Hello,

We build switchboards for firms that install standby generators at clinics, farms and pumping stations. We need an automatic transfer switch panel: a wall cabinet that feeds one load from the mains or from the generator. The two sources must never be joined, even if a part of the drive breaks.

The supply is 400 V, 50 Hz, 250 A, three phases and neutral. The neutral has to be switched too, because each source has its own earth point. Both feeders are protected upstream, so the panel only has to survive 8 kA for 1 s and an 8 kV surge. A transfer may take 3 s from the command, and the switch should last 3,000 transfers. The panel has to meet IEC 60947-6-1.

The panel hangs in plant rooms of up to 40 °C. With the door shut it must be IP54 and let the attendant see both sources and give commands. With the door open and everything live, he changes control fuses, and no finger may reach live metal from the front. Without any power he must still be able to transfer by hand, and to lock the switch off with a padlock with a 6 mm shackle.

All cables come from below: twelve single cores of 120 mm² with M8 lugs, whose entries our installers drill on site. The engine gives us a 12 V battery and needs a start contact, and 300 W at 230 V for its heater and charger.

The cabinet may be 700 mm wide, 1,150 mm high and 300 mm deep, with everything that stands out. Two people hang it, so it may weigh 85 kg at most.

We expect to sell 600 a year, in the middle of the market. We have our own sheet-metal shop and assemble by hand at benches. We have no automatic lines, so tooling must suit that number.

Regards,
Purchasing, switchboard division

**Design reasoning**

## What the sites ask for

- **Carrying:** 250 A in four poles, since the neutral is switched.
- **Fault:** 8 kA for 1 s, carried but not interrupted.
- **Insulation:** an 8 kV surge asks for 8 mm of air, and 400 V in a dirty room for 6.3 mm along surfaces.
- **Switching:** load current is broken by motor or by a slow hand, so blade speed can't depend on either.
- **Failure:** a broken spring or welded blade must not join the sources or allow a false "off".

## One switch, two decks

| Choice | Alternative | Why it loses |
|---|---|---|
| One motor-driven switch with positions I, 0, II | Two interlocked contactors | Their coils need power to stay closed, and they offer no hand drive or padlocked "off" |
| Mains deck behind generator deck, 75 mm apart | Decks side by side | The switch grows from 292 to 432 mm. That fits a 700 mm cabinet, but four load links of at least 140 mm would cross each other |
| Springs throw the blades | Motor turns the blades directly | At 120°/s, tips at 30 mm radius move 63 mm/s. A 9 mm gap takes 0.14 s, or 14 half-waves of arc, and a hand is slower |

The stacked switch fits a cabinet 600 wide, 1,000 high and 250 deep. Fuses and relays sit above it, source terminals face the cables below, and the controller is in the door. Wall bolts sit in the back's corners, beside the mounting plate.

## The copper path

Bars and terminals are 20 x 5 mm, so 2.5 A/mm² at full section. Outside the bolted joints, the weakest place is a load bar's 6.6 mm support hole: (20 − 6.6) x 5 = 67 mm², or 3.7 A/mm². At 8 kA it warms by about 90 K in 1 s, which copper stands.

Each pole has two blades of 13 x 4 mm that grip a fixed tongue at each end, so it breaks in two places. Open, each gap is 9.0 mm in the phases and 8.1 mm in the neutral. The neutral's tongues stand 1.5 mm nearer, so that it makes first and breaks last. Each break has four notched steel plates to split its arc. The gas leaves mostly through vents behind the lower terminals, away from the operator.

## Throwing the blades

The main shaft's pinion moves one cam slide 16.7 mm either way. The slide winds a deck's toggle spring over dead centre. On opening, 56° of lost motion keeps the rotors still until the crank is 18° past dead centre. There the spring gives 432 N x 6.1 mm = 2.6 N m. Contact drag is 16 faces x 24 N x 0.15 x 28 mm = 1.6 N m, so the spring alone finishes the stroke up to a friction of about 0.24. Whether the grease keeps to that over 3,000 transfers is to be tested.

At 470 N the 3 mm spring wire sees about 910 MPa with its curvature counted. That calls for shot-peened chrome-silicon wire.

While one deck is closed, the slide's edge bars the other deck's crank. If a spring breaks, a land on the cam still parts the blades, by 5.1 mm per phase gap and 4.0 mm in the neutral. Welded blades keep the slide from reaching 0, so the switch can't then be padlocked off.

## Motor, hand and padlock

A 60 rpm worm gearmotor drives through 20:60 teeth, which gives 120°/s, or 1.5 s from I to II. Its 5 N m becomes about 10.5 N m at the shaft. The greased mechanism should need 7.4 N m, an estimate still to be tested.

For hand work a selector lifts the clutch, and the stored handle fits the shaft's socket. The motor runs only with the selector on motor, the handle in its clip and the padlock latch pushed in. The latch enters a notched disc at 0, and its 6.5 mm hole takes the shackle.

## Live work with the door open

A clear 4 mm polycarbonate guard covers the bare power parts. Its window leaves selector, socket and handle free, and the window's lower edge folds back 2 mm under the switch. A steel strip on each side wall narrows the gap beside the guard. All eleven control fuses sit above it in tip-out carriers. Those for the motor and the transformer's output are among them, since in the motor unit and on the transformer they would lie behind the guard, and could be changed only with both sources off. The drive board's own fuse holder carries a solid link.

The controller runs from the engine's battery or from a 50 VA transformer on the load side. Heater and charger have a fuse of their own, so a fault there leaves the controller its supply.

## Pieces and processes

| Pieces | Material | Process | What it asks of the shape |
|---|---|---|---|
| Cabinet, door, gland plate | DC01, 2 and 2.5 mm; gland plate aluminium, 3 mm | laser, folding, powder coat | square folds; open cut edges of body and door broken 0.2 |
| Mounting plate, tray, switch base, wall strips | galvanised DX51D | laser, folding | no coating afterwards |
| Pole shells, rotors | PA6-GF30 V0 | injection moulding | 0.6° draft; 3° where core and cavity shut at the shells' openings |
| Terminals, blades | silvered copper | blanking | flat |
| Bridges, load bars | copper | laser; bridges folded | bend radius 7.5 mm, 1.5 thicknesses |
| Shafts, slide posts, cranks, cam plates | C45, 42CrMo4 | turning, milling, hobbing, laser | press seats reamed |
| Lock disc, latch finger | wear steel 450 HB | laser | flat, since it arrives hard |
| Pole covers, motor case, bezel | PC V0, PC-ABS V0 | injection moulding | drafted walls |
| Bar insulators | BMC | compression moulding over inserts | split mould |

At 600 panels, 9,600 shells a year carry their two moulds easily. Single mouldings such as the motor case carry theirs less well, so those moulds have to be costed first.

Gearmotor, microswitches, relays, fuse holders, rail terminals, locks and display are bought.

## Bench order

1. Weld, dress and coat the body and door.
2. Build mechanism, poles and motor unit separately.
3. Stack the poles on the mechanism and clamp them with eight tie rods. Add the motor unit on its own four studs, so that it opens without loosening the poles.
4. Load the mounting plate with switch, transformer, bars and control tray, and bolt it into the body.
5. Hang the door, lay the harness, close the ducts, and fit the wall strips and the guard, which go in over the floor's front lip and are lowered 8 mm behind it.

## Against the brief

The model that follows still lacks four changes demanded below, the second drive of each deck, the terminal shrouds, a larger reduction behind the motor and larger steps between the load bars' bolts, and all four hold up its release.

| Target | Verdict |
|---|---|
| 700 x 1,150 x 300 mm | Met: 600 x 1,007 x 266, with gland screws and keys |
| 85 kg | Met on the design figure of 75 kg, of which cabinet, door and mounting plate are 46; to be weighed |
| Sources never joined | Met with all parts whole, since the slide bars the other deck's crank. Missed with one broken part: a sheared coupling between rotors could leave a pole closed, and nothing bars that. Each deck must be driven from both ends, so that one break leaves no pole behind; the second drive's strength and room have to be worked out, and the switch may grow |
| 3 s transfer | Met: 180° / 120°/s = 1.5 s at rated speed |
| 250 A at 40 °C | To be tested; 60 W through 1.4 m² of free wall at 5 W/m²K is about 9 K |
| 8 kA for 1 s, 3,000 transfers | To be tested |
| 8 kV surge | Missed with cable lugs wider than 27 mm, which leave less than 8 mm as long as there are no shrouds. Missed too with load lugs wider than 20 mm, until the steps between their bolts grow. Otherwise to be tested; bars stand 15 mm apart |
| IP54 | To be tested; the door's 7 mm foam is squeezed 2.5 mm |
| Finger safety | To be tested, also from above at the transformer and the long load bar. The guard has to pass the door opening, so it ends 30 mm from each side wall, which alone would let a hand in to the live lugs. A 20 mm strip on each wall, which also runs back beside the guard's folded top, leaves 30 − 20 = 10 mm, too little for a 12 mm finger. Below the guard, 15 mm stay free above the floor for the door's earth wire, and 18 mm above the gland plate. No hand passes there, and a finger of 80 mm ends 15 + 80 = 95 mm above the floor, while the cable lugs end at about 190 mm. Changing fuses live is met: all eleven are above the guard |
| Commands with door shut | Met: display, 13 keys, 8 lamps |
| Hand transfer, 6 mm padlock | Met: the handle needs no power, and the latch's hole is 6.5 mm; the effort, 7.4 N m / 0.06 m = about 120 N on the handle, is to be tested |
| Cables from below, M8 lugs | Bolts and entries met: 512 x 162 mm opening, or 85 x 81 mm for each of twelve cores, over a plate drilled on site, which is aluminium, since steel round each single core would heat up at 250 A. The load cables' way up past the switch is to be worked out and tried. Their bolts are stepped by 30 mm in height, and each bar ends 12 mm above its bolt. A lug led in from the side over the next bar thus keeps 8 mm of air only up to 2 x (30 − 12 − 8) = 20 mm wide, and one that hangs down would meet the support screw 46 mm below its bolt, so the steps must grow |
| Battery, start contact, 300 W | Met: terminals for the battery, a free relay contact for the start, and 1.5 A at 230 V, which is 345 W |
| IEC 60947-6-1 | To be tested |
| Middle price | Not costed; bought parts, moulds and bench hours have to be summed for 600 a year |

Weak spots, all still open:

- Poor grease may raise the shaft's need to 11 N m for a moment, above the motor's rated 10.5, though it stalls only at 17. The reduction must grow beyond 20:60, for which the 3 s leave time.
- The motor has no brake. It is cut 8° early and has 98 − 82 = 16° to run out before the end stops; whether that is enough has to be worked out and measured. If its cam switch sticks, it stalls on them with 17 N m, which may bend the slide's posts, as may 17 N m / 0.06 m = about 280 N on the handle. The posts are therefore of tempered 42CrMo4, and are still to be tried with the motor running onto the stops at full speed. First their bending under 17 N m / 10.6 mm = 1,600 N, and more with the larger reduction, has to be worked out; if they don't hold, they must be thicker.
- The pole housings have notches for terminal shrouds, but no shrouds are supplied, so wide lugs need barriers on site. Shrouds that fit 120 mm² lugs must come with each panel; their shape round lug and bolt, and their hold in the notches, have to be worked out.

design.py (build123d, millimetres) builds the pieces and their assembly, and ends with product, the parts list, where each made piece names the folder of its shop programs. Its other words: bodies: what moves as one, the first standing still; joins: how the copies of a body hold; joints: a tree, each at 0 in the pose drawn; stops: copies that meet at the end of a range; couples: gears, screws, belts and cables; followers: pushed along until they touch; springs: their two ends; order: each copy with the way it comes from, and how far; show: about six seconds of the product at work; stands: false if it is held, hung or bolted down; mounted: what a wall, door or bench holds; pushed: stays until it is moved on; bends: pressed aside as the other moves; limbs: a latch, tab or flap that bends as part of its piece; yearly: how many are made in a year; spec: the ratings, loads, sizes and flows of such a product; drives: what moves each axis; harnesses: wires and cables with their ends, holds and runs, cut to length. Part 1 of 6:

FILE: design.py
"""Automatic transfer switch panel, 400 V, 250 A, four poles, with a motorised I-0-II change-over switch."""

from math import acos, atan2, cos, degrees, hypot, pi, radians, sin, tan

from build123d import *


DRAFT = 0.6  # degrees, on the mouldings' deep walls
SLOPE = tan(radians(DRAFT))
SHUT_OFF = 3  # degrees, on the faces round a window, where core and cavity meet
PRESS = 0.02  # a hole for a pressed pin is reamed so much under size
LEAD = 0.3  # chamfer on turned ends
ROOT_R = 0.6  # where the lay shaft runs into its hardened pinion

# Cabinet: its back lies at y = 0
WIDTH, HEIGHT, DEPTH = 600, 1000, 250
SHEET, BEND_R = 2, 2
BEND = SHEET + BEND_R
EDGE_BREAK = 0.2  # on the open cut edges of body and door, which are dressed with the welds before coating
FLOOR_Z = 7  # the gland plate and its screws hang below the floor
MID_Z = FLOOR_Z + HEIGHT / 2
FACE_Y, LIP_Y, LIP_INSET = -226, -243, 21
WALL_X = WIDTH / 2 - SHEET
LIP_X, LIP_Z = WIDTH / 2 - LIP_INSET, HEIGHT / 2 - LIP_INSET
WALL_HOLES = (568, 968)  # beside the mounting plate, for the installer's M8 wall bolts with sealing washers
GLAND_Y, GLAND_OPENING, GLAND_PLATE, GLAND_T, GLAND_SEAL = -113, (512, 162), (572, 210), 3, 1
SEAL_FOAM = 1.5  # of the gland plate's and the bezel's seals, free
GLAND_HOLES = [(184 * (i - 1.5), y) for i in range(4) for y in (-94, 94)]
BOND_STUD, SPARE_STUD = (-140, 86), (-208, 62)  # y, z on the right wall
STUD_FLANGE, EARTH_FLANGE = 1, 13  # height of a weld stud's foot, and its width where a lug bears on it
FLOOR_MOUNT, MOUNT_H = (267, -180), 4  # x, y of the door bond's tie mount, and its height

# Door, hinges and locks
DOOR_OPEN = 100
DOOR_T, DOOR_RIM = 2.5, 20
DOOR_INSIDE, RIM_X = DOOR_T - DEPTH, WIDTH / 2 - DOOR_T
GASKET_W, GASKET_H = 10, 7
HINGE_PIN, LEAF_H, DOOR_LEAF_T, BODY_LEAF_BORE, DOOR_LEAF_BORE = 5, 31, 2, 4.93, 5.2
HINGE_X, HINGE_Y = RIM_X - DOOR_LEAF_T - DOOR_LEAF_BORE / 2, -239
HINGES = [(MID_Z + 415, -1), (MID_Z + 10, -1), (MID_Z - 415, 1)]  # height of the joint, side of the body leaf
LEAF_SCREWS, LEAF_SCREW_Y = (6.5, 24.5), -234
PIN_TIP, PIN_KNEE, PIN_TAIL, PIN_BEND, PIN_BEND_R, PIN_CHAMFER, PIN_TAIL_TURN = 2 * LEAF_H + 5, -4.5, 10, 55, 7.5, 0.8, 218
LOCK_X, LOCK_SPAN = -255, 842
LOCK_D, LOCK_FLATS, LOCK_SQUARE = 19, 16, 8
LOCK_GRIP = FACE_Y + SHEET + DEPTH
CAM_REACH, CAM_W, CAM_T, CAM_LEAD, CAM_BEVEL = 38, 18, 3, 2, 25
DOOR_BOND, DOOR_MOUNT_Z = (245, 46), 84  # x, z of the door's earth stud, and the tie mount above it

# Controller: local z points out of the door
CONTROLLER_X, CONTROLLER_Z = 12, 885
BEZEL, BEZEL_H, BEZEL_WALL, BEZEL_SEAL = (247, 178), 14, 2.5, 1
CUTOUT, MAIN_BOARD, BOARD_T, MAIN_BOARD_Z = (218, 150), (212, 144), 1.6, 2
CONTROLLER_SCREWS, BOARD_PROPS = (200, 132), [(x, y) for x in (-70, 0, 70) for y in (-24, 24)]
HOOD, HOOD_H, HOOD_ROOT, RIB, SCREW_FLOOR = (176, 96), 22, 1.5, 1.5, 2
WINDOW_AT, WINDOW, PANE_T, PANE_LEDGE = (-20, 25), (84, 48), 1, 3
KEY_D, KEY_PAD, KEY_PITCH = 15, (61.5, 26.5), (21.5, 20)
KEYS = [(KEY_PAD[0] + i * KEY_PITCH[0], KEY_PAD[1] + j * KEY_PITCH[1]) for i, j in ((0, 1), (-1, 0), (0, 0), (1, 0), (-1, -1), (0, -1))]
KEYS += [(92, -21), (92, -41), (-69, -31), (-28, -31), (-48.5, -43)]
STOP_KEY, START_KEY = (5, -31), (35, -31)
LAMPS = [(-90, 39), (-87, -8), (-87, -19), (-48.5, -19), (-10, -8), (-10, -19), (61.5, -19), (61.5, -30)]
PLUG_PITCH = 5.08
HEADER_PITCH, HEADER_Y, HEADER_WAYS = 47, -62, 8
HEADER_X = [HEADER_PITCH * (i - 1.5) for i in range(4)]

# Mounting plate
PLATE, PLATE_T, PLATE_Y, PLATE_STUDS = (545, 950), 3, -15, (500, 928)
STUD_COLLAR = -PLATE_Y - PLATE_T - SHEET
STUD_THREAD = (STUD_COLLAR + 2.5, STUD_COLLAR + 15)  # M8
SPARE_HOLES = {  # diameter: x, z, for other switch sizes
    12: [(-144, 654)],
    8: [(-194, 565), (218, 565), (-190, 497), (-153, 497), (-134, 497), (76, 497), (239, 497), (-191, 363), (239, 363), (-157, 292)],
    6.6: [(16, 565), (35, 555), (-34, 535), (-84, 506), (65, 448), (70, 438), (-193, 387), (174, 659), (-134, 307), (256, 104), (-245, 104)],
    5.5: [(-224, 570), (228, 570), (-224, 392), (228, 392), (-115, 374)],
    3.5: [(-248, 600), (-133, 425), (-154, 313), (-153, 244)],
}
LABEL_T = 0.3
DOOR_LABEL_Z, WARNING_AT, NOTICE_AT, EARTH_MARK_AT, GUARD_LABEL_AT = 194, (-12.5, 496), (199, 81), (180, 128.5), (-5, 487)

# Touch guard
GUARD_W, GUARD_T, GUARD_Y, GUARD_Z, GUARD_BEND, GUARD_RETURN = 536, 4, -178, (24, 706), 8, 81  # the door's earth wire passes under it
GUARD_WINDOW = (-135, 62, 275, 381)  # x from, to, z from, to; its upper and right edges lie less than 4 before the switch
GUARD_LIP, GUARD_LIP_R, GUARD_RELIEF = 18, 4, 4  # its lower edge folds back, 2 under the switch
BRACKET_X, BRACKET_Z, BRACKET_W, BRACKET_END, BRACKET_LEG, BRACKET_STUD = 249, (160, 653), 30, 15, 25, 14
STRIP_W, STRIP_LEG, STRIP_PLAY = 20, 20, 0.5  # the strips on the side walls leave 10 beside the guard

# Control tray, rail and ducts
TRAY_X, RAIL_Z = 4, 832
TRAY_INSIDE, TRAY_W, TRAY_H, TRAY_T, TRAY_Y = 484, 536, 212, 2, -35
TRAY_POSTS, TRAY_POST, CONDUIT_TIE = (516, 132), 45, 738
TRAY_RISE = TRAY_Y - PLATE_Y + TRAY_POST + TRAY_T
RAIL_W, RAIL_H, RAIL_TROUGH, RAIL_T, RAIL_SLOT, RAIL_PITCH = 35, 7.5, 27, 1, (15, 5.3), 25  # IEC 60715 TH 35-7.5
RAIL_L, RAIL_SLOTS, RAIL_X = 453, 18, -12.5  # its middle, from the tray's
RAIL_RIVETS = [RAIL_X + x for x in (-217.5, 12.5, 217.5)]  # the outer ones at the ends of their slots
RAIL_Y = TRAY_Y - RAIL_H
FOOT_RECESS, FOOT_HOOK, FOOT_SLOT, FOOT_DEPTH = 35.2, 1.2, 1.1, 4  # foot for that rail
DUCT_H, DUCT_WIDE, DUCT_NARROW, DUCT_FLOOR, DUCT_WALL, DUCT_SLOT, DUCT_SPAN = 80, 40, 25, 2, 1.6, 20, 170
CROSS_DUCT, CROSS_RIVETS, CROSS_LID = 478, (-200, 0, 200), 490
LINK_DUCT, LINK_DUCT_X, LINK_RIVETS = DUCT_SPAN - DUCT_WIDE - 1, 231.5, (-45, 45)
SIDE_DUCT, SIDE_DUCT_X, SIDE_DUCT_Z, SIDE_SCREWS = 436, 264, 507, (-190, 0, 190)
DOOR_DUCT, DOOR_DUCT_H, DOOR_DUCT_Z, DOOR_DUCT_STUDS, DOOR_DUCT_HOLE = 390, 60, 738, (-150, 150), 5.7
SLOT_NECK, SLOT_WINDOW, LINK_SLOT, DUCT_HOLE = 4, 8, 10, 4.2
SLOT_ROOT, SLOT_WINDOWS, SLOT_WINDOW_L = 0.25, (0.38, 0.72), 0.3  # shares of a duct's height
# Where fingers are cut away: side, x from, to, height from, to
CROSS_GAPS = [(side, 220, 241, 24, 82) for side in (-1, 1)]  # toward the link duct
SIDE_GAPS = [(1, -24, 4, 18, 82)] + [(side, 200, 220, 48, 82) for side in (-1, 1)]  # for the sensing wires, and at the top
TRUNK = 30  # of the bundles over the ducts' floors
CONDUIT_D, CONDUIT_CLAMP = 33, (215, 752)  # x, z on the door

# Devices on the rail, by the x of their middles
FUSE_PITCH = 17.8
FUSE_X = [4.5 + FUSE_PITCH * i for i in range(-4, 5)] + [-151.7, -169.5]  # the last two for the motor and the transformer's output
FUSE_PIVOT, FUSE_OFFSET, FUSE_TILT, FUSE_SWING = (-22, 46), 14, 30, 50
RELAY_X, CONTACTOR_X = -128, 114.5
ENTRY, CONTACT_ENTRY, FUSE_ENTRY = 22, 47, 14  # wire entries, in front of the rail's lips
FUNNEL, CLAMP_PIN = 3, (1.9, 8)  # depth of an entry, and the pin that its clamp takes
TERMINAL_W, TIER_W = 8.4, 6
TERMINAL_X = [-98.6, -90] + [150 + 8.6 * i for i in range(6)]
TIER_X = [-116.5, 201, 207.2]
END_STOP_X = [-139.5, -108, -80, 88.2, 141.5, 214, -181.7]

# Control transformer, 230 / 18 V, 50 VA, on an EI 78 core
TRANSFORMER_X, TRANSFORMER_Z = -228, 658
CORE, STACK, CORE_LIFT, FOOT_T = 78, 30, 2, 1.5
LIMB = CORE / 6
CORE_HOLES = [(y * (CORE - LIMB) / 2, CORE_LIFT + z * LIMB) for y in (-1, 1) for z in (0.5, 4.5)]
FOOT_HOLES = (58, 62)
BOBBIN_BORE, BOBBIN_WALL = (STACK + 0.4, 2 * LIMB + 0.4), 1.5  # for the EI 78 tongue
BOBBIN_Z = (CORE_LIFT + LIMB + 0.4, CORE_LIFT + 4 * LIMB)
COIL_H, COIL_BUILD = (BOBBIN_Z[1] - BOBBIN_Z[0] - 3 * BOBBIN_WALL) / 2, 8
COIL_ROOT = 0.7  # where the flanges run into the bobbin's tube
COIL_WRAP = 0.8  # layers of polyester tape from flange to flange
PRIMARY, SECONDARY = (1064, 0.315), (90, 1.06)  # turns and wire
TAP_X, TAP_PITCH, TAP_TAG, TAG_X, SHELF = -31, 17.2, 5, -34, 37

# Change-over switch: motor unit, mechanism and four poles in two decks. Local x runs to the rear, y up, z to the right
SWITCH_Y, SWITCH_Z, SWITCH_H = -96.5, 335, 100
MECH_X, MECH_W = 43, 36
POLE_W, POLE_D, POLE_WALL, COVER_D = 35, 68, 2.5, 7
DECK_PITCH = POLE_D + COVER_D
DECK_Y = (SWITCH_Y + DECK_PITCH / 2, SWITCH_Y - DECK_PITCH / 2)  # I mains, II generator
POLE_X = [MECH_X + MECH_W / 2 + POLE_W * (i + 0.5) for i in range(4)]  # N, L1, L2, L3
TIE_U, TIE_V, TIE_HOLE, TIE_BOSS = 28, 44, 4.5, 5.7
TIE_ROD, SHORT_ROD, ROD_TAIL = 192, 168, 12  # the inner rods are screwed into the cheek plate, the outer ones into the frames
ROD_SLEEVE, SLEEVE_D, SLEEVE_WALL = 4 * POLE_W - 0.5, 6, 0.8  # one insulating tube through all four poles
DISC_SPRING, DISC_CONE, TIE_WASHER = (4.2, 12, 0.6), 0.2, (4.3, 12, 1)  # four discs in series, half flat: 400 N a rod, and 220 to 560 N over 0.8 of creep and heat
DISC_STACK = 4 * (DISC_SPRING[2] + DISC_CONE)
TIES = [(deck * DECK_PITCH / 2 + edge * TIE_U, j * TIE_V) for deck in (1, -1) for edge in (1, -1) for j in (1, -1)]  # through all four corners of each pole
INNER_TIES, OUTER_TIES = ([(u, v) for u, v in TIES if (abs(u) > DECK_PITCH / 2) == outer] for outer in (False, True))
UNIT_V, UNIT_STUD, STUD_TAIL = 42.5, 133, 9  # the motor unit has four studs of its own, whose nuts tighten on steel sleeves
UNIT_STUDS = [(i * (DECK_PITCH / 2 + TIE_U), j * UNIT_V) for i in (-1, 1) for j in (-1, 1)]
MOTOR_W, MOTOR_D, CAP_W, CASE_WALL, END_COVER = 112, 157, 10, 2.5, 4
MOTOR_X = MECH_X - MECH_W / 2
SWITCH_LEFT, SWITCH_RIGHT = MOTOR_X - MOTOR_W, POLE_X[-1] + POLE_W / 2 + END_COVER
FEET_X, FEET_Z = (-86, POLE_X[0] + POLE_W / 2, 212), 59  # the middle pair
SWITCH_FEET = [(x, SWITCH_Z + s * FEET_Z) for x in FEET_X for s in (-1, 1)]
COVER_FACE = COVER_D - 0.3  # a pole's cover stands clear of the deck in front of it
PANEL_H, PANE, PANE_SEAT = 73, (24, 34), COVER_FACE - PANE_T

# Contacts
BAR_W, BAR_T, BAR_BEND, BOLT_HOLE = 20, 5, 7.5, 9  # holes for M8
TERMINAL_HOLE, TERMINAL_END, TERMINAL_ROOT, SHOULDER_W = 65, 76, 32, 26  # a 120 mm2 cable lug reaches 14 past its hole
TONGUE_U, TONGUE_V, TONGUE_BEVEL = (-5.5, 14.5), (24, 42), (3, 1.1)  # the blades touch 16 degrees before they are home
NEUTRAL_LEAD = 1.5  # its tongues stand so much nearer the blades: it makes 3 degrees before the phases, and breaks 3 after
BLADE_L, BLADE_W, BLADE_T, BLADE_LIFT, BLADE_PIN, BLADE_PIN_GRIP = 60, 13, 4, 0.3, (4, 24), 0.04
BLADE_HOLE, BLADE_SPACER, BLADE_GAP = BLADE_PIN[0] + 0.2, 8, 4.2  # the spring follows 0.8 of wear, and still presses with 33 N
CRANK_THROW, THROW, ROTOR_OPEN = 100, 44, 52  # of a crank and of its rotors, and the open blades' lean
LOST_MOTION = CRANK_THROW - THROW  # on opening, the rotors stand still until the toggle is 18 degrees past dead centre
ROTOR_D, ROTOR_JOURNAL, COUPLING_D, COUPLING_W, COUPLING_L, COUPLING_PLAY, TANG_W = 26, 21.7, 17.5, 6, 7, 0.08, 5.85
ROTOR_FLOAT = (0.2, 0.5)  # left and right: each rotor centres its blades on the tongues as they wear
CONTACT_SPRING = (1, 7, 6.5)  # wire, outside, fitted; 48 N, at which a deck's greased contacts drag with 1.6 N m
BUFFER_D, BUFFER_AT, BUFFER_WALL, BUFFER_MOUTH = 12, 15, 2, 8.5  # a rubber cord takes a pole's 0.2 J in a fifth of its thickness
PANE_FRAME, VENTS, VENT = 3.2, (10.5, 15, 19.5), (2.5, 12)  # the vents lie behind the lower terminal
SHELL_LIP, SHELL_PEG, SHELL_PEGS = (1, 1.5), (5, 1.8), [(12, 30), (-12, -30)]
PEG_HOLE, PEG_SLOT = SHELL_PEG[0] + 0.2, SHELL_PEG[0] + 1  # in the side plate: a hole for one peg, and a slot toward it for the other
CHUTE_ANGLE, CHUTE_R, CHUTE_PLATES, CHUTE_PITCH, CHUTE_TAB, CHUTE_NOTCH, CHEEK = 31, 31.5, 4, 3.5, 6, 17, (15, 16)

# Mechanism
SIDE_T, TERMINAL_RELIEF = 2, (24, 4)
INNER = MECH_W / 2 - SIDE_T
RUN = INNER - 0.2
MODULE, BACKLASH, PINION_TEETH, IDLER_TEETH, RACK_GAPS, PINION_W = 1.25, 0.1, 17, 27, 13, 12
PINION_R = MODULE * PINION_TEETH / 2
SHAFT_STOP = 98  # the motor is cut at 82 degrees, and has run out before it
SLIDE = PINION_R * radians(SHAFT_STOP)
RACK, RACK_STEP, RACK_STEP_L, RACK_EAR, RACK_FACE, CAM_PLATE_T = (40, 47), 3, 21.5, 3.5, PINION_R - MODULE, 3
SLIDE_POST, SLIDE_DOWEL, POST_WAIST = (16, -25.5), (11, 19.6), (4, 6)  # the posts' waists stop short of the main shaft, and they pass beside the tie rods
SLIDE_POSTS, SLIDE_DOWELS = ([(x, y), (-x, -y)] for x, y in (SLIDE_POST, SLIDE_DOWEL))
CRANK_T, CRANK_HUB, CHEEK_HUB, CRANK_PIN, CRANK_NOSE = 6, 16, 8, 5, (16, 4)
DRIVE_R, DRIVE_OPEN, NOSE_OPEN = 10.6, 82, 70  # radius of the drive pin; its angle and the nose's when the deck is open
TOOTH_SLOPES, LAND_SLOPE, TOOTH_PLAY = (52, 15), -4, 0.3  # of the cam plate's flanks that close and open a deck
WIND_UP, WOUND_AT = 62, 74  # a crank reaches dead centre so far from open, at that angle of the main shaft
FORCED, FORCED_AT = 11, 3  # without its spring the land brings it so near to open, at the angle where the latch begins to enter
TOGGLE_R, ANCHOR_R, DEAD_CENTRE = 14, 44.5, -100
TOGGLE_OPEN, PIN_RELIEF = DEAD_CENTRE + WIND_UP, (2 * TOGGLE_R + CRANK_PIN + 1, 0.4)  # the toggle pin ends flush with the plates
TOGGLE_SPRING = (3, 19)  # 110 N open, 470 N at dead centre, 315 N closed; 2.6 N m or more wherever it moves blades that touch
SADDLE_H, GUIDE_D, GUIDE_BORE, GUIDE_L, GUIDE_GROOVE = 3.3, 12.4, 10, 23, 6
SEAT_L, SEAT_GROOVE, FORK = 38, 5.1, (12, 5.8)
CAGE_HOLE, CAGE_AT, CAGE_SHORT = 1.5, 20, 0.8  # a wire through guide and seat holds a toggle so much shorter while it is fitted
FRAME_SCREWS, FRAME_TAP = [(-TIE_U, s * 35) for s in (-1, 1)], (7, 9)  # M3, tapped and drilled so deep
ROD_TAP = (11, 13.5)  # M4, for the tie rods on the right and the motor unit on the left
FRAME_WALL, FRAME_END, SHAFT_BUSH, LATCH_BORE = 2.5, 6, 12, 8.5
VENT_U, VENT_DISH, GREASE_WINDOW = 8, 0.5, (-18, 4.5)
FRAME_FACE = DECK_PITCH / 2 + POLE_D / 2
SHAFT_D, SHAFT_FLATS, JOURNAL_D, SHAFT_SQUARE, LOCK_DISC_T = 10, 8.2, 7.95, 6, 3
MAIN_PINION_W, SWELL_D, SWELL_ROOT = 11, 12, 1.2  # the main shaft swells toward its pinion, as far as the cam plates let it
SWELL_TAPER, SWELL_BLEND = (10, 15), 20  # from the pinion's middle: it has run out where the slide's posts come near
SQUARE_Z, SQUARE_PLAY = (FRAME_FACE + 0.5, FRAME_FACE + 9), 0.06
SOCKET_Z, SOCKET_L, SOCKET_PILOT, SOCKET_KNURL = FRAME_FACE + 1, 21, 6.2, (12.5, 15)
SOCKET_PIN, SOCKET_PIN_Z = 2, FRAME_FACE + 5
SHOULDER = FRAME_FACE - FRAME_END - 0.1
LATCH_R, LATCH_PULL, LATCH_STEM, LATCH_HEAD = 15, 12, 4, (10, 1.5)
LATCH_COIL, LATCH_SPRING = (0.5, 6.5), FRAME_END + LATCH_PULL + 0.3  # 3 N against its switch's 1.5, and 7 N when pulled
FINGER_L, FINGER_W, FINGER_T, FINGER_SEAT = 29, 4, 2, 5
LOCK_DISC_R, LOCK_NOTCH, LATCH_TOOTH, LATCH_TIP = 11.5, 8, 7, 8
FINGER_Z = FRAME_FACE - LATCH_SPRING - FINGER_T
FINGER_SLOT, FINGER_SLOT_Z = LATCH_PULL + FINGER_T + 2, FINGER_Z + (LATCH_PULL + FINGER_T) / 2
MECH_COVER_H, MECH_SCREWS = 10, [(-13.5, 45), (13.5, -45)]
FRAME_POST, FRAME_POST_Y, SUNK_HEAD = 8, 25, 6.72  # the spacer that earths the frame to the base, and the head of ISO 10642 M3

# Motor drive: local x to the right of the main shaft, y up, z forward of the switch's middle
IDLER_X = -MODULE * (PINION_TEETH + IDLER_TEETH) / 2
LAY_X = 2 * IDLER_X
IDLER_W, IDLER_BUSH, IDLER_RECESS, AXLE_SPIGOT = 10, (8, 12, 8), 27, 7
IDLER_CLIP = IDLER_BUSH[2] - IDLER_W / 2 + 0.1
MOTOR_TEETH, WHEEL_TEETH, WHEEL_W = 20, 60, 7  # module 1
GEARMOTOR_X = LAY_X - (MOTOR_TEETH + WHEEL_TEETH) / 2
GEAR_REAR, GEAR_GAP, GEAR_PLATE_H, REAR_PLATE_T = -7.5, 40, 76, 5
GEAR_FRONT, MOTOR_FACE = GEAR_REAR + GEAR_GAP, GEAR_REAR - REAR_PLATE_T
MOTOR_BOSS, MOTOR_SHAFT, MOTOR_FLATS, MOTOR_BOLT_CIRCLE = 19, 8, 6.5, 36
MOTOR_CAN, MOTOR_CAN_X, WORM_AXIS = 44, (17, 71), (-22, -32)  # y, z from the output's axis in the mounting face
AXLE_THREAD, AXLE_GROOVE = (MOTOR_FACE - 9, MOTOR_FACE - 1.7), (IDLER_CLIP, IDLER_CLIP + 0.8)  # M6, and the groove for DIN 6799 6
GEAR_PLATE_X = (SWITCH_LEFT + CASE_WALL + 0.1 - MECH_X, -MECH_W / 2 - CASE_WALL)
POST_X, POST_Y = (-118, -29), 33  # spacers on the left, and blocks on the right, which are screwed to the cheek plate
GEAR_POSTS = [(x, s * POST_Y) for x in POST_X for s in (-1, 1)]
BLOCK, BLOCK_Y, BLOCK_SCREW_Y, BLOCK_SCREW_Z = 16, 37, 41, (0, GEAR_REAR + GEAR_FRONT)
BLOCK_SCREWS = [(s * BLOCK_SCREW_Y, z) for s in (1, -1) for z in BLOCK_SCREW_Z]
GEAR_PLATES = [(REAR_PLATE_T, GEAR_REAR - REAR_PLATE_T / 2), (SIDE_T, GEAR_FRONT + SIDE_T / 2)]  # thickness and middle
TAB_Y, TAB_W, TAB_PLAY, LEADS_X, LEADS_NOTCH, LATCH_EAR_X = 30, 10, 0.25, -90, (16, 8), -23
WHEEL_Z, WHEEL_SEAT, WHEEL_SINK = PINION_W / 2 + 0.5, SHAFT_D - 0.05, 11.5
LAY_SHOULDERS = (GEAR_REAR + 1.1, GEAR_FRONT - 1.1)
DOG_Z, FLATS_END = WHEEL_Z + WHEEL_W + 0.1, WHEEL_Z + WHEEL_W - 0.5
DOG_R, DOG_CONE, DOG_H, DOG_HUB, DOG_PINS, DOG_HOLE = 13, 7, 8, (14, 14), 10, 4.2
PINION_GROOVE = (DOG_Z, DOG_Z + 0.8)  # for DIN 6799 6
SELECTOR_X, SELECTOR_Y, SELECTOR_SWING, LEVER_W, LEVER_T = -110.5, 21.5, 6.5, 10, 3
LEVER_Z, STEM_D, STEM_L = DOG_Z + 0.4, 5, 60
DETENT_T, DETENT_SCREWS = 0.8, [(-117, -14), (-117, -22)]
CAM_R, CAM_LIFT, CAM_TURN, CAM_FLATS, CAM_SEAT = 13, 2, 45, 6.5, (MOTOR_FACE - 7, MOTOR_FACE - 1.5)
LOBE_R, LOBE_FLANK = 1, 45  # the lobe holds a switch from 8 degrees before each position to 8 after it
POSITION_CAM_T, MICRO, MICRO_HOLES = 3, (19.8, 10, 6.4), 9.5
PLUNGER, PLUNGER_TRAVEL = 3.5, 3.2  # it switches after 1, so that pressed by 2 it may stand 1 high or low
CAM_GROOVE = (CAM_SEAT[1] - POSITION_CAM_T - 0.9, CAM_SEAT[1] - POSITION_CAM_T - 0.1)  # for DIN 6799 6
DRIVE_BOARD_X, DRIVE_BOARD_H, DRIVE_BOARD_Z = (-103, -34), 88, GEAR_FRONT + SIDE_T + 6
MOTOR_FUSE_X, MOTOR_FUSE_W = -109.5, 12.5  # a holder for 5 x 20, on a wing of the board; it carries a solid link, since the motor's fuse is on the rail
BOARD_POSTS = [(x, y) for x in (-98, -39) for y in (-27, 27)]
CASE_SCREWS, CASE_SCREW_Z = (-112, -27), 58.5
TOP_PLUG_X, LOW_PLUG_X, PLUG_MOUTH, MOTOR_PLUG, LIMIT_PLUG = -52, -66, 46, (-82, 15.5), (-39, -2)
PLUG_Z = DRIVE_BOARD_Z + BOARD_T + 4.3
HANDLE_Y, HANDLE_Z, HANDLE_L, CLIP_Y = -160, 341, 110, -136
HANDLE_FLOOR, HANDLE_HUB, KEY_SQUARE, KEY_L, KEY_HOLE = 3, 34, SHAFT_SQUARE - 0.1, 37, (2.5, 6)
KEY_CATCH, CATCH_DEPTH, CATCH_HOLE = (3, 4), 3, 2.5  # a sprung ball in the key, and its hole so far down the socket
HANDLE_W, HANDLE_T, CLIP_W, CLIP_WALL, CLIP_TONGUE, CLIP_NUB = 16, 12, 20, 2.5, (16, 5), 0.4
POINTER_H, POINTER_STUD, POINTER_STUD_R = 13, (4, 5.3), 8.4

# Bars
BRIDGE_TOP, BRIDGE_TAP = 86, 14
CLINCH_HOLE, CLINCH_SHANK, CLINCH_H = 10.5, 1.4, 5.5  # M8 self-clinching nut
BAR_TOPS, BAR_BOLT, BAR_SUPPORT, BAR_FOOT, SENSE_Z = (584, 614, 644), 12, 58, 389, 430
BAR_Y = DECK_Y[0] + BAR_T / 2  # front face
INSULATOR_H = PLATE_Y - BAR_Y - BAR_T
EARTH_X, EARTH_Z, EARTH_POST = 251, (139, 274), 65
EARTH_SUPPORTS, EARTH_BOLTS, EARTH_SCREWS = (171, 233), (150, 204), (249, 264)
TAP_Z, MOTOR_LOOM_Z = 230, 206  # where the sensing taps and the motor unit's wires run along the plate
PAIR_X = [x + POLE_W / 2 for x in POLE_X[::2]]  # the taps of two poles go to the rear together
LOOM_MOUNTS = [(208, TAP_Z), (138, TAP_Z), (200, MOTOR_LOOM_Z), (60, MOTOR_LOOM_Z)]


# ---------------------------------------------------------------- features

def polar(radius, angle):
    return radius * cos(radians(angle)), radius * sin(radians(angle))


def corners(width, height):
    return [(i * width / 2, j * height / 2) for i in (-1, 1) for j in (-1, 1)]


def inset(size, wall):
    return size[0] - 2 * wall, size[1] - 2 * wall


def outline(points):
    """A polygon; a corner given as (x, y, radius) is rounded."""
    with BuildSketch(mode=Mode.PRIVATE) as sketch:
        with BuildLine():
            Polyline(*[p[:2] for p in points], close=True)
        make_face()
        for x, y, radius in (p for p in points if len(p) == 3):
            fillet(sketch.vertices().sort_by_distance((x, y, 0))[0], radius)
    return sketch.sketch


def both_sides(half):
    """The points of a profile's right half, followed by their mirror images."""
    return half + [(-p[0], *p[1:]) for p in reversed(half)]


def folded(line, thickness, radius):
    """The section of a sheet along its middle line, with square bends of that inside radius."""
    ways = [(Vector(*b) - Vector(*a)).normalized() for a, b in zip(line, line[1:])]
    sides = {1: [], -1: []}
    for k, point in enumerate(line):
        near = ways[max(k - 1, 0):k + 1]
        across = sum((Vector(-w.Y, w.X) for w in near), Vector()) * thickness / 2
        for side, points in sides.items():
            p = Vector(*point) + across * side
            inside = near[0].cross(near[-1]).Z * side > 0
            points.append((p.X, p.Y) if len(near) == 1 else (p.X, p.Y, radius if inside else radius + thickness))
    return outline(sides[-1] + sides[1][::-1])


def rectangles(width, height, at=((0, 0),), radius=0, turn=0):
    with BuildSketch(mode=Mode.PRIVATE) as sketch, Locations(*at):
        RectangleRounded(width, height, radius, turn) if radius else Rectangle(width, height, turn)
    return sketch.sketch


def circles(diameter, at=((0, 0),), flats=None):
    with BuildSketch(mode=Mode.PRIVATE) as sketch, Locations(*at):
        Circle(diameter / 2)
        if flats:
            Rectangle(flats, 2 * diameter, mode=Mode.INTERSECT)
    return sketch.sketch


def slots(length, width, at=((0, 0),), turn=0):
    with BuildSketch(mode=Mode.PRIVATE) as sketch, Locations(*at):
        SlotOverall(length, width, turn)
    return sketch.sketch


def hexagon(across_flats):
    return outline([polar(across_flats / 2 / cos(pi / 6), 60 * k) for k in range(6)])


def sector(inner, outer, start, end):
    with BuildSketch(mode=Mode.PRIVATE) as sketch:
        Circle(outer)
        if inner:
            Circle(inner, mode=Mode.SUBTRACT)
        add(outline([(0, 0)] + [polar(2 * outer, start + (end - start) * k / 4) for k in range(5)]), mode=Mode.INTERSECT)
    return sketch.sketch


def bow_tie(diameter, width, sweep):
    """What a bar of that width sweeps inside a circle, as it turns anticlockwise from y."""
    waist, (x, y) = width / 2 / cos(radians(sweep / 2)), polar(diameter, 90 - sweep / 2)
    with BuildSketch(mode=Mode.PRIVATE) as sketch:
        Circle(diameter / 2)
        for side in (0, 180):
            add(outline([(waist, 0), (waist + x, -y), (waist + x, y)]).rotate(Axis.Z, side + sweep / 2), mode=Mode.SUBTRACT)
    return sketch.sketch


def belted(rounds):
    """The outline that a belt takes round circles, given anticlockwise as (centre, radius)."""
    pairs = [(Vector(a), ra, Vector(b), rb) for (a, ra), (b, rb) in zip(rounds, rounds[1:] + rounds[:1])]
    with BuildSketch(mode=Mode.PRIVATE) as sketch:
        sides = []
        for a, ra, b, rb in pairs:
            outward = (b - a).normalized().rotate(Axis.Z, -degrees(acos((ra - rb) / (b - a).length)))
            sides.append(Edge.make_line(a + outward * ra, b + outward * rb))
        make_face(sides + [Edge.make_tangent_arc(side @ 1, side % 1, after @ 0) for side, after in zip(sides, sides[1:] + sides[:1])])
    return sketch.sketch


def teeth(module, count):
    """An involute spur gear of 20 degrees, with a tooth on +x."""
    pitch = module * count / 2
    base, root, tip = pitch * cos(radians(20)), pitch - 1.25 * module, pitch + module
    start = max(base, root)

    def half(r):
        roll, at_pitch = acos(base / r), radians(20)
        return degrees((pi * module / 2 - BACKLASH) / (2 * pitch) + tan(at_pitch) - at_pitch - tan(roll) + roll)

    with BuildSketch(mode=Mode.PRIVATE) as sketch:
        edges = []
        for k in range(count):
            a = 360 * k / count
            for side in (-1, 1):
                edges.append(Edge.make_three_point_arc(*[polar(r, a + side * half(r)) for r in (start, (start + tip) / 2, tip)]))
                if root < base:
                    edges.append(Edge.make_line(polar(root, a + side * half(base)), polar(base, a + side * half(base))))
            edges.append(Edge.make_three_point_arc(*[polar(tip, a + side * half(tip)) for side in (-1, 0, 1)]))
            edges.append(Edge.make_three_point_arc(*[polar(root, a + b) for b in (half(start), 180 / count, 360 / count - half(start))]))
        make_face(edges)
    return sketch.sketch


def pad(sketch, start, end, on=Plane.XY, taper=0, mode=Mode.ADD):
    """Extrudes a sketch on a plane, from one height over it to another; taper narrows it on the way."""
    way = on.z_dir if end > start else -on.z_dir
    faces = [on.offset(start) * face for face in sketch.faces()]
    extrude([f if f.normal_at().dot(way) > 0 else -f for f in faces], abs(end - start), taper=taper, mode=mode)


def pocket(sketch, start, end, on=Plane.XY, taper=0):
    pad(sketch, start, end, on, taper, Mode.SUBTRACT)


def hollow(sketch, start, end, radius, on=Plane.XY, taper=DRAFT):
    """A moulding's drafted pocket, whose floor runs into its walls with that radius."""
    with BuildPart(mode=Mode.PRIVATE) as room:
        pad(sketch, start, end, on, taper)
        fillet(room.edges().group_by(Axis(on.origin, on.z_dir * (end - start)))[-1], radius)
    add(room.part, mode=Mode.SUBTRACT)


def turned(profile, mode=Mode.ADD):
    """Revolves (radius, z) points about z."""
    revolve(Plane.XZ * outline(profile), Axis.Z, mode=mode)


def stepped(start, *steps, lead=LEAD):
    """Turns each (diameter, up to z) in turn, with a lead-in at both ends."""
    points = [(d / 2, z) for (d, end), (_, begin) in zip(steps, [(0, start), *steps]) for z in (begin, end)]
    (r0, z0), *middle, (r1, z1) = points
    turned([(0, z0), (r0 - lead, z0), (r0, z0 + lead), *middle, (r1, z1 - lead), (r1 - lead, z1), (0, z1)])


def blend_shoulders(shaft, d, *heights, radius=ROOT_R):
    fillet([edge for edge in shaft.edges().filter_by(GeomType.CIRCLE) if abs(edge.radius - d / 2) < 0.001 and min(abs(edge.arc_center.Z - z) for z in heights) < 0.001], radius)


def mill_flats(across, start, end, turn=0):
    pocket(rectangles(10, 20, [polar(across / 2 + 5, turn + side) for side in (0, 180)], turn=turn), start, end)


def clip_groove(ends):
    turned([(3, ends[0]), (3, ends[1]), (5, ends[1]), (5, ends[0])], Mode.SUBTRACT)


def flat(sketch, thickness):
    with BuildPart() as piece:
        pad(sketch, 0, thickness)
    return piece.part


# ---------------------------------------------------------------- standard parts

PAN_HEADS = {2: (4, 1.6), 2.9: (5.5, 2.4), 3: (5.6, 2.4), 4: (8, 3.1), 5: (9.5, 3.7), 6: (12, 4.6)}
NUTS = {4: (7, 3.2), 6: (10, 5.2), 8: (13, 6.8)}
BOLT_HEADS = {6: 4, 8: 5.3}
WASHERS = {4: (4.3, 9, 0.8), 5: (5.3, 10, 1), 6: (6.4, 12, 1.6), 8: (8.4, 16, 1.6)}
WASHER_T, CONICAL_T, LUG_T = WASHERS[8][2], 2, 0.8
LUGS = {4: (8, 4.6, 12), 6: (12, 6.6, 17), 8: (14, 4.6, 21)}  # ring terminals to DIN 46237, by their studs: ring, sleeve, reach


def hex_head(across_flats, height):
    pad(hexagon(across_flats), 0, height)
    r, c = across_flats / 2, across_flats / 16
    turned([(0, 0), (r, 0), (1.2 * r, c), (1.2 * r, height - c), (r, height), (0, height)], Mode.INTERSECT)


def make_pan_screw(d, length, slotted=False):
    head, high = PAN_HEADS[d]
    with BuildPart() as screw:
        turned([(0, -length), (0.4 * d, -length), (d / 2, 0.1 * d - length), (d / 2, 0), (head / 2, 0), (head / 2, high, 0.55 * high), (0, high)])
        for turn in (0,) if slotted else (0, 90):
            pocket(rectangles(head + 1 if slotted else d, d / 4, turn=turn), high / 2, high)
    return screw.part


def make_button_screw():
    with BuildPart() as screw:
        turned([(0, -20), (2.5, -20), (2.5, 0), (4.75, 0), (4.75, 2.75, 2.4), (0, 2.75)])
        pocket(hexagon(3), 1, 2.75)
    return screw.part


def make_countersunk_screw(length=6):
    with BuildPart() as screw:
        turned([(0, -length), (1.5, -length), (1.5, 1.5 - SUNK_HEAD / 2), (SUNK_HEAD / 2, 0), (0, 0)])
        pocket(hexagon(2), -1.5, 0)
    return screw.part


def make_bolt(d, length, slotted=False):
    with BuildPart() as bolt:
        hex_head(NUTS[d][0], BOLT_HEADS[d])
        turned([(0, -length), (d / 2 - 0.6, -length), (d / 2, 0.6 - length), (d / 2, 0), (0, 0)])
        if slotted:
            pocket(rectangles(2 * d, d / 4), BOLT_HEADS[d] / 2, BOLT_HEADS[d])
    return bolt.part


def make_nut(d):
    with BuildPart() as nut:
        hex_head(*NUTS[d])
        Hole(d / 2)
    return nut.part


def make_tie_nut():
    with BuildPart() as nut:
        hex_head(*NUTS[4])
        turned([(0, NUTS[4][1]), (3.3, NUTS[4][1]), (2.8, 5), (0, 5)])
        Hole(4 / 2)
    return nut.part


def make_ring(bore, outside, length):
    with BuildPart() as ring:
        pad(circles(outside), 0, length)
        Hole(bore / 2)
    return ring.part


def make_disc_stack():
    """Two pairs of disc springs, rim to rim, as fitted."""
    bore, outside, _ = DISC_SPRING
    seat = bore / 2 + 1
    with BuildPart() as stack:
        half = [(bore / 2, 0), (seat, 0), (outside / 2, DISC_CONE), (outside / 2, DISC_STACK / 2 - DISC_CONE)]
        turned([*half, (seat, DISC_STACK / 2), *[(r, DISC_STACK - z) for r, z in reversed(half)]])
    return stack.part


def make_clinch_nut():
    """Its knurled shank bites into the copper."""
    with BuildPart() as nut:
        stepped(-CLINCH_SHANK, (CLINCH_HOLE + 0.1, 0), (12.7, CLINCH_H))
        Hole(8 / 2)
    return nut.part


def make_lug(stud):
    """The wire leaves along x."""
    outside, sleeve, reach = LUGS[stud]
    with BuildPart() as lug:
        with BuildSketch():
            Circle(outside / 2)
            Rectangle(reach - 5, 0.7 * sleeve, align=(Align.MIN, Align.CENTER))
        extrude(amount=LUG_T)
        Hole(WASHERS[stud][0] / 2)
        pad(circles(sleeve, [(0, sleeve / 2 + 0.1)]), reach - 7, reach, Plane.YZ)
    return lug.part


def make_rivet(grip):
    with BuildPart() as rivet:
        turned([(0, -grip - 2.4), (3.5, -grip - 2.4, 2.3), (3.5, -grip), (2, -grip), (2, 0), (3.5, 0), (3.5, 2.4, 2.3), (0, 2.4)])
    return rivet.part


def make_pin(d, length):
    with BuildPart() as pin:
        pad(circles(d), 0, length)
        chamfer(pin.edges().filter_by(GeomType.CIRCLE), d / 10)
    return pin.part


def make_spring_pin(d, length):
    with BuildPart() as pin:
        add(make_pin(d, length))
        Hole(0.3 * d)
        pocket(rectangles(d, d / 8, [(d / 2, 0)]), 0, length)
    return pin.part


def make_weld_stud(d, length, flange):
    with BuildPart() as stud:
        turned([(0, 0), (flange / 2, 0), (flange / 2, STUD_FLANGE), (d / 2, STUD_FLANGE), (d / 2, length - LEAD), (d / 2 - LEAD, length), (0, length)])
    return stud.part


def make_tie_mount():
    """The wire lies along y on its bridge, and the tie passes under it."""
    with BuildPart() as mount:
        pad(rectangles(19, 19, radius=2), 0, 1.2)
        pad(rectangles(6, 8), 1.2, MOUNT_H)
        pocket(rectangles(6, 4.5), 1.2, MOUNT_H - 1.2)
    return mount.part


def make_spacer(d, across_flats, length, male=0):
    """A hexagon spacer, tapped through, or with a male end that long."""
    with BuildPart() as spacer:
        pad(hexagon(across_flats), 0, length)
        pocket(circles(d), max(length - 16, 1) if male else 0, length)
        if male:
            pad(circles(d), -male, 0)
    return spacer.part


def make_flanged_bush():
    with BuildPart() as bush:
        turned([(4, -3), (5, -3), (5, 0), (7, 0), (7, 1), (4.7, 1), (4, 0.3)])
    return bush.part


def spring(wire, outside, length):  # a coil, drawn as the tube that it fills
    return make_ring(outside - 2 * wire, outside, length)


# ---------------------------------------------------------------- cabinet

def break_edges(*faces):
    chamfer([edge for face in faces for edge in face.edges()], EDGE_BREAK)


def make_shell(dressed=True):
    """Back and sides in one sheet; the front edges fold in, then forward into the sealing lip."""
    mid = SHEET / 2
    with BuildPart() as shell:
        side = [(LIP_X - mid, LIP_Y), (LIP_X - mid, FACE_Y + mid), (WALL_X + mid, FACE_Y + mid), (WALL_X + mid, -mid)]
        pad(folded(both_sides(side), SHEET, BEND_R), -HEIGHT / 2, HEIGHT / 2)
        for end in (-1, 1):
            pocket(rectangles(2 * (LIP_X + BEND_R), 60, [(0, FACE_Y)]), end * (LIP_Z + BEND_R), end * HEIGHT)
            pocket(rectangles(WIDTH, 60, [(0, FACE_Y - BEND_R - 30)]), end * LIP_Z, end * HEIGHT)
        pocket(circles(9, corners(*WALL_HOLES)), 0, SHEET, Plane.XZ)
        pocket(circles(6, corners(*PLATE_STUDS)), 0, SHEET, Plane.XZ)
        pocket(circles(4.5, [(LEAF_SCREW_Y, z - MID_Z + side * s) for z, side in HINGES for s in LEAF_SCREWS]), LIP_X - SHEET, LIP_X, Plane.YZ)
        if dressed:
            break_edges(*shell.faces().filter_by(Axis.Z), *shell.faces().group_by(Axis.Y)[0])
            chamfer(shell.edges().filter_by(GeomType.CIRCLE).group_by(SortBy.RADIUS)[-1], EDGE_BREAK)  # the wall holes
    return shell.part


def make_roof(dressed=True):
    mid = SHEET / 2
    with BuildPart() as roof:
        line = [(-SHEET, -mid), (FACE_Y + mid, -mid), (FACE_Y + mid, -LIP_INSET - mid), (LIP_Y, -LIP_INSET - mid)]
        pad(folded(line, SHEET, BEND_R), -LIP_X - BEND_R, LIP_X + BEND_R, Plane.YZ)
        for s in (-1, 1):
            root, relief = s * (LIP_X + BEND_R), s * (LIP_X + BEND)
            pad(outline([(root, -SHEET), (s * WALL_X, -SHEET, BEND_R), (s * WALL_X, FACE_Y + SHEET, BEND_R), (relief, FACE_Y + SHEET), (relief, FACE_Y + BEND + mid), (root, FACE_Y + BEND + mid)]), -SHEET, 0)
            pocket(rectangles(60, 10, [(FACE_Y, BEND_R - LIP_INSET - 5)]), s * (LIP_X - SHEET), s * WALL_X, Plane.YZ)
        if dressed:
            break_edges(roof.faces().sort_by(Axis.Y)[0])
    return roof.part


def make_floor(dressed=True):
    with BuildPart() as floor:
        add(make_roof(dressed))
        pocket(rectangles(*GLAND_OPENING, [(0, GLAND_Y)], 2), -SHEET, 0)
        pocket(circles(5, [(x, GLAND_Y + y) for x, y in GLAND_HOLES]), -SHEET, 0)
    return floor.part


def make_gland_plate():
    with BuildPart() as plate:
        pad(rectangles(*GLAND_PLATE, radius=5), 0, GLAND_T)
        with Locations(*GLAND_HOLES):
            Hole(5.5 / 2)
    return plate.part


def make_gland_seal():
    with BuildPart() as seal:
        pad(rectangles(*GLAND_PLATE, radius=5), 0, SEAL_FOAM)
        pocket(rectangles(*GLAND_OPENING, radius=2), 0, SEAL_FOAM)
        with Locations(*GLAND_HOLES):
            Hole(5.5 / 2)
    return seal.part


def make_plate_stud():
    """Its spigot locates it in the back wall, where it is welded tight from outside."""
    with BuildPart() as stud:
        stepped(-SHEET, (5.8, 0), (14, STUD_COLLAR), (6.2, STUD_THREAD[0]), (8, STUD_THREAD[1]), lead=0.8)
    return stud.part


def make_door(dressed=True):
    """A tray with four rims; local z points outward."""
    mid, bend = DOOR_T / 2, 2 * DOOR_T
    with BuildPart() as door:
        for plane, across, along, rim in ((Plane.XZ, WIDTH / 2, HEIGHT / 2, HEIGHT / 2), (Plane.YZ, HEIGHT / 2, WIDTH / 2, RIM_X - 0.2)):
            pad(folded(both_sides([(across - mid, -DOOR_RIM), (across - mid, -mid)]), DOOR_T, DOOR_T), bend - along, along - bend, plane)
            pad(rectangles(DOOR_T, DOOR_RIM - bend, [(s * (across - mid), -(DOOR_RIM + bend) / 2) for s in (-1, 1)]), -rim, rim, plane)
        pocket(rectangles(*CUTOUT, [(CONTROLLER_X, CONTROLLER_Z - MID_Z)], 2), -DOOR_T, 0)
        for s in (-1, 1):
            pocket(circles(LOCK_D + 0.3, [(LOCK_X, s * LOCK_SPAN / 2)], LOCK_FLATS + 0.3), -DOOR_T, 0)
        if dressed:
            chamfer(door.edges().filter_by_position(Axis.Z, -DOOR_RIM - 1, -bend - 1), EDGE_BREAK)
    return door.part


def make_door_gasket():
    """A foam bead over the lip's edge, which sinks 2.5 into it."""
    width, height = 2 * LIP_X - SHEET, 2 * LIP_Z - SHEET
    with BuildPart() as gasket:
        pad(rectangles(width + GASKET_W, height + GASKET_W, radius=14), 0, GASKET_H, taper=2)
        pocket(rectangles(width - GASKET_W, height - GASKET_W, radius=4), GASKET_H, 0, taper=2)
        fillet(gasket.edges().group_by(Axis.Z)[-1], 3)
    return gasket.part


def make_body_leaf(eye=BODY_LEAF_BORE):
    """An angle on the lip; its curled eye is reamed, and springs tight on the pin."""
    bore, leg = eye / 2, LIP_X + SHEET / 2 - HINGE_X
    with BuildPart() as leaf:
        pad(folded([(leg, FACE_Y - BEND_R - 0.5 - HINGE_Y), (leg, -bore - SHEET / 2), (0, -bore - SHEET / 2)], SHEET, BEND_R), 0, LEAF_H)
        pad(sector(bore, bore + SHEET, -90, 200), 0, LEAF_H)
        pocket(circles(4, [(LEAF_SCREW_Y - HINGE_Y, z) for z in LEAF_SCREWS]), leg - SHEET, leg + SHEET, Plane.YZ)
    return leaf.part


def make_door_leaf():
    """Its flat is welded inside the door's rim."""
    bore, land = DOOR_LEAF_BORE / 2, DOOR_RIM - DEPTH - HINGE_Y - 1
    with BuildPart() as leaf:
        pad(sector(bore, bore + DOOR_LEAF_T, -285, 0), 0, LEAF_H)
        pad(rectangles(DOOR_LEAF_T, land, [(bore + DOOR_LEAF_T / 2, land / 2)]), 0, LEAF_H)
    return leaf.part


def make_hinge_pin():
    """Its bent tail is the grip for drawing it."""
    with BuildPart() as pin:
        with BuildLine(Plane.XZ) as path:
            x, z = polar(PIN_TAIL, PIN_BEND - 90)
            FilletPolyline((0, PIN_TIP), (0, PIN_KNEE), (x, z + PIN_KNEE), radius=PIN_BEND_R)
        with BuildSketch(Plane.XY.offset(PIN_TIP)):
            Circle(HINGE_PIN / 2)
        sweep(path=path.line)
        chamfer(pin.faces().filter_by(GeomType.PLANE).edges(), PIN_CHAMFER)
    return pin.part


def make_lock_housing():
    with BuildPart() as housing:
        pad(circles(LOCK_D, flats=LOCK_FLATS), 0.2 - LOCK_GRIP, 0)
        turned([(0, 0), (12, 0), (12, 1.5), (10, 4), (0, 4)])
        with Locations((0, 0, 4)):
            CounterBoreHole(5.5, 7.5, 12)
        pocket(sector(0, 7.3, -105, 15), -LOCK_GRIP, 4 - LOCK_GRIP)
    return housing.part


def make_lock_insert():
    with BuildPart() as insert:
        turned([(0, -LOCK_GRIP), (5.45, -LOCK_GRIP), (5.45, -8), (7.4, -8), (7.4, -4), (2.5, -4), (2.5, 3), (0, 3)])
        pad(rectangles(2, 11), -4, 3)  # for a 5 mm double-bit key
        pad(sector(0, 7.1, -15, 15), -LOCK_GRIP, 3.8 - LOCK_GRIP)
        pad(rectangles(LOCK_SQUARE - 0.1, LOCK_SQUARE - 0.1, radius=1), 0.2 - CAM_T - LOCK_GRIP, -LOCK_GRIP)
        pocket(circles(5), -CAM_T - LOCK_GRIP, 9 - LOCK_GRIP)
    return insert.part


def make_lock_nut():
    with BuildPart() as nut:
        hex_head(24, 5)
        Hole(LOCK_D / 2)
    return nut.part


def make_lock_cam(bevels=(-1, 1)):
    """Its bevels ride up behind the cabinet's face, and draw the door onto the gasket."""
    land = CAM_W / 2 - CAM_LEAD / tan(radians(CAM_BEVEL))
    with BuildPart() as cam:
        pad(slots(CAM_REACH + CAM_W / 2, CAM_W, [(0, CAM_W / 4 - CAM_REACH / 2)], 90), 0, CAM_T)
        pocket(rectangles(LOCK_SQUARE, LOCK_SQUARE), 0, CAM_T)
        for s in bevels:
            pocket(outline([(s * land, 0), (s * (CAM_W - land), 0), (s * (CAM_W - land), 2 * CAM_LEAD)]), -CAM_REACH, CAM_REACH, Plane.XZ)
    return cam.part


def triangle_label(side):
    return flat(outline([(-side / 2, 0, 1), (side / 2, 0, 1), (0, side * cos(pi / 6), 1)]), LABEL_T)


def make_door_label():
    return triangle_label(100)


def make_guard_label():
    return triangle_label(88)

def make_warning_label():
    return flat(rectangles(93, 64, radius=1), LABEL_T)


def make_earth_notice():
    return flat(rectangles(54, 78, radius=1), LABEL_T)


def make_earth_mark():
    return flat(rectangles(16, 16, radius=1), LABEL_T)


def make_type_label():
    return flat(rectangles(16, 72, radius=1), LABEL_T)


def make_rating_label():
    return flat(rectangles(22, 75, radius=1), LABEL_T)


def make_switch_tag():
    return flat(rectangles(34, 9, radius=0.5), LABEL_T)


# ---------------------------------------------------------------- controller

KEY_ROOM = BEZEL_SEAL + BEZEL_H - BEZEL_WALL - MAIN_BOARD_Z - BOARD_T  # from the board to the bezel's inside


def make_bezel():
    """Its rim sinks into the seal, and its skirt locates in the door's cutout; the ribs carry the board's edge."""
    inside, skirt = BEZEL_H - BEZEL_WALL, -BEZEL_SEAL - 1
    with BuildPart() as bezel:
        pad(rectangles(*BEZEL, radius=4), 0, BEZEL_H, taper=2)
        fillet(bezel.edges().group_by(Axis.Z)[-1], 2)
        hollow(rectangles(*inset(BEZEL, BEZEL_WALL), radius=1.5), 0, inside, 0.8, taper=2)
        pad(rectangles(*inset(CUTOUT, 0.1), radius=2.5), inside, skirt, taper=DRAFT)  # skirt, ribs and bosses
        pocket(rectangles(*inset(CUTOUT, 0.1 + RIB), radius=1), skirt, inside, taper=DRAFT)
        x, y = (size / 2 for size in inset(BEZEL, 12))
        pad(rectangles(RIB, 20, [(HEADER_PITCH * i, s * y) for i in (-1, 0, 1) for s in (-1, 1)]), inside, inside - KEY_ROOM, taper=DRAFT)
        pad(rectangles(19, RIB, [(s * x, CONTROLLER_SCREWS[1] * j / 2) for j in (-1, 0, 1) for s in (-1, 1)]), inside, inside - KEY_ROOM, taper=DRAFT)
        pad(circles(6.5, corners(*CONTROLLER_SCREWS)), inside, inside - KEY_ROOM, taper=DRAFT)
        pocket(circles(2.3, corners(*CONTROLLER_SCREWS)), 0, inside)
        pocket(rectangles(*WINDOW, [WINDOW_AT], 2), BEZEL_H - PANE_T, BEZEL_H)
        pocket(rectangles(*inset(WINDOW, PANE_LEDGE), [WINDOW_AT], 1), inside, BEZEL_H)
        pocket(circles(KEY_D + 0.6, KEYS + [STOP_KEY, START_KEY]), inside, BEZEL_H)
        pocket(circles(2.86, LAMPS), inside, BEZEL_H)
    return bezel.part


def make_bezel_seal():
    with BuildPart() as seal:
        pad(rectangles(*BEZEL, radius=4), 0, SEAL_FOAM)
        pocket(rectangles(*inset(CUTOUT, 0.2), radius=2.5), 0, SEAL_FOAM)
    return seal.part


def make_display_pane():
    return flat(rectangles(WINDOW[0] - 0.4, WINDOW[1] - 0.4, radius=2), PANE_T)


def make_display():
    with BuildPart() as display:
        pad(rectangles(93, 58), 0, 3)
        pad(rectangles(88, 50), 3, 8)
    return display.part


def make_key():
    """A hollow rubber button: its skirt stands on the board, its lip seals on the bezel, and its post presses a tact switch."""
    top, r = KEY_ROOM + BEZEL_WALL + 1.2, KEY_D / 2
    with BuildPart() as key:
        turned([(r + 0.4, 0), (r + 1.6, 0), (r + 1.4, KEY_ROOM), (r + 0.9, KEY_ROOM + 0.3), (r + 0.4, KEY_ROOM), (r, KEY_ROOM), (r - 0.1, top, 1), (0, top),
                (0, 5.4), (1.8, 5.4), (2, top - 2), (r - 1.7, top - 2), (r - 1.6, KEY_ROOM - 1), (r + 0.2, KEY_ROOM - 1)])
    return key.part


def make_light_pipe():
    with BuildPart() as pipe:
        turned([(0, -9.5), (1.5, -9.5), (1.5, 0), (2, 0), (2, 0.8, 0.6), (0, 0.8)])
    return pipe.part


def make_controller_board():
    with BuildPart() as board:
        pad(rectangles(*MAIN_BOARD, radius=3), 0, BOARD_T)
        with Locations(*corners(*CONTROLLER_SCREWS)):
            Hole(3.2 / 2)
    return board.part
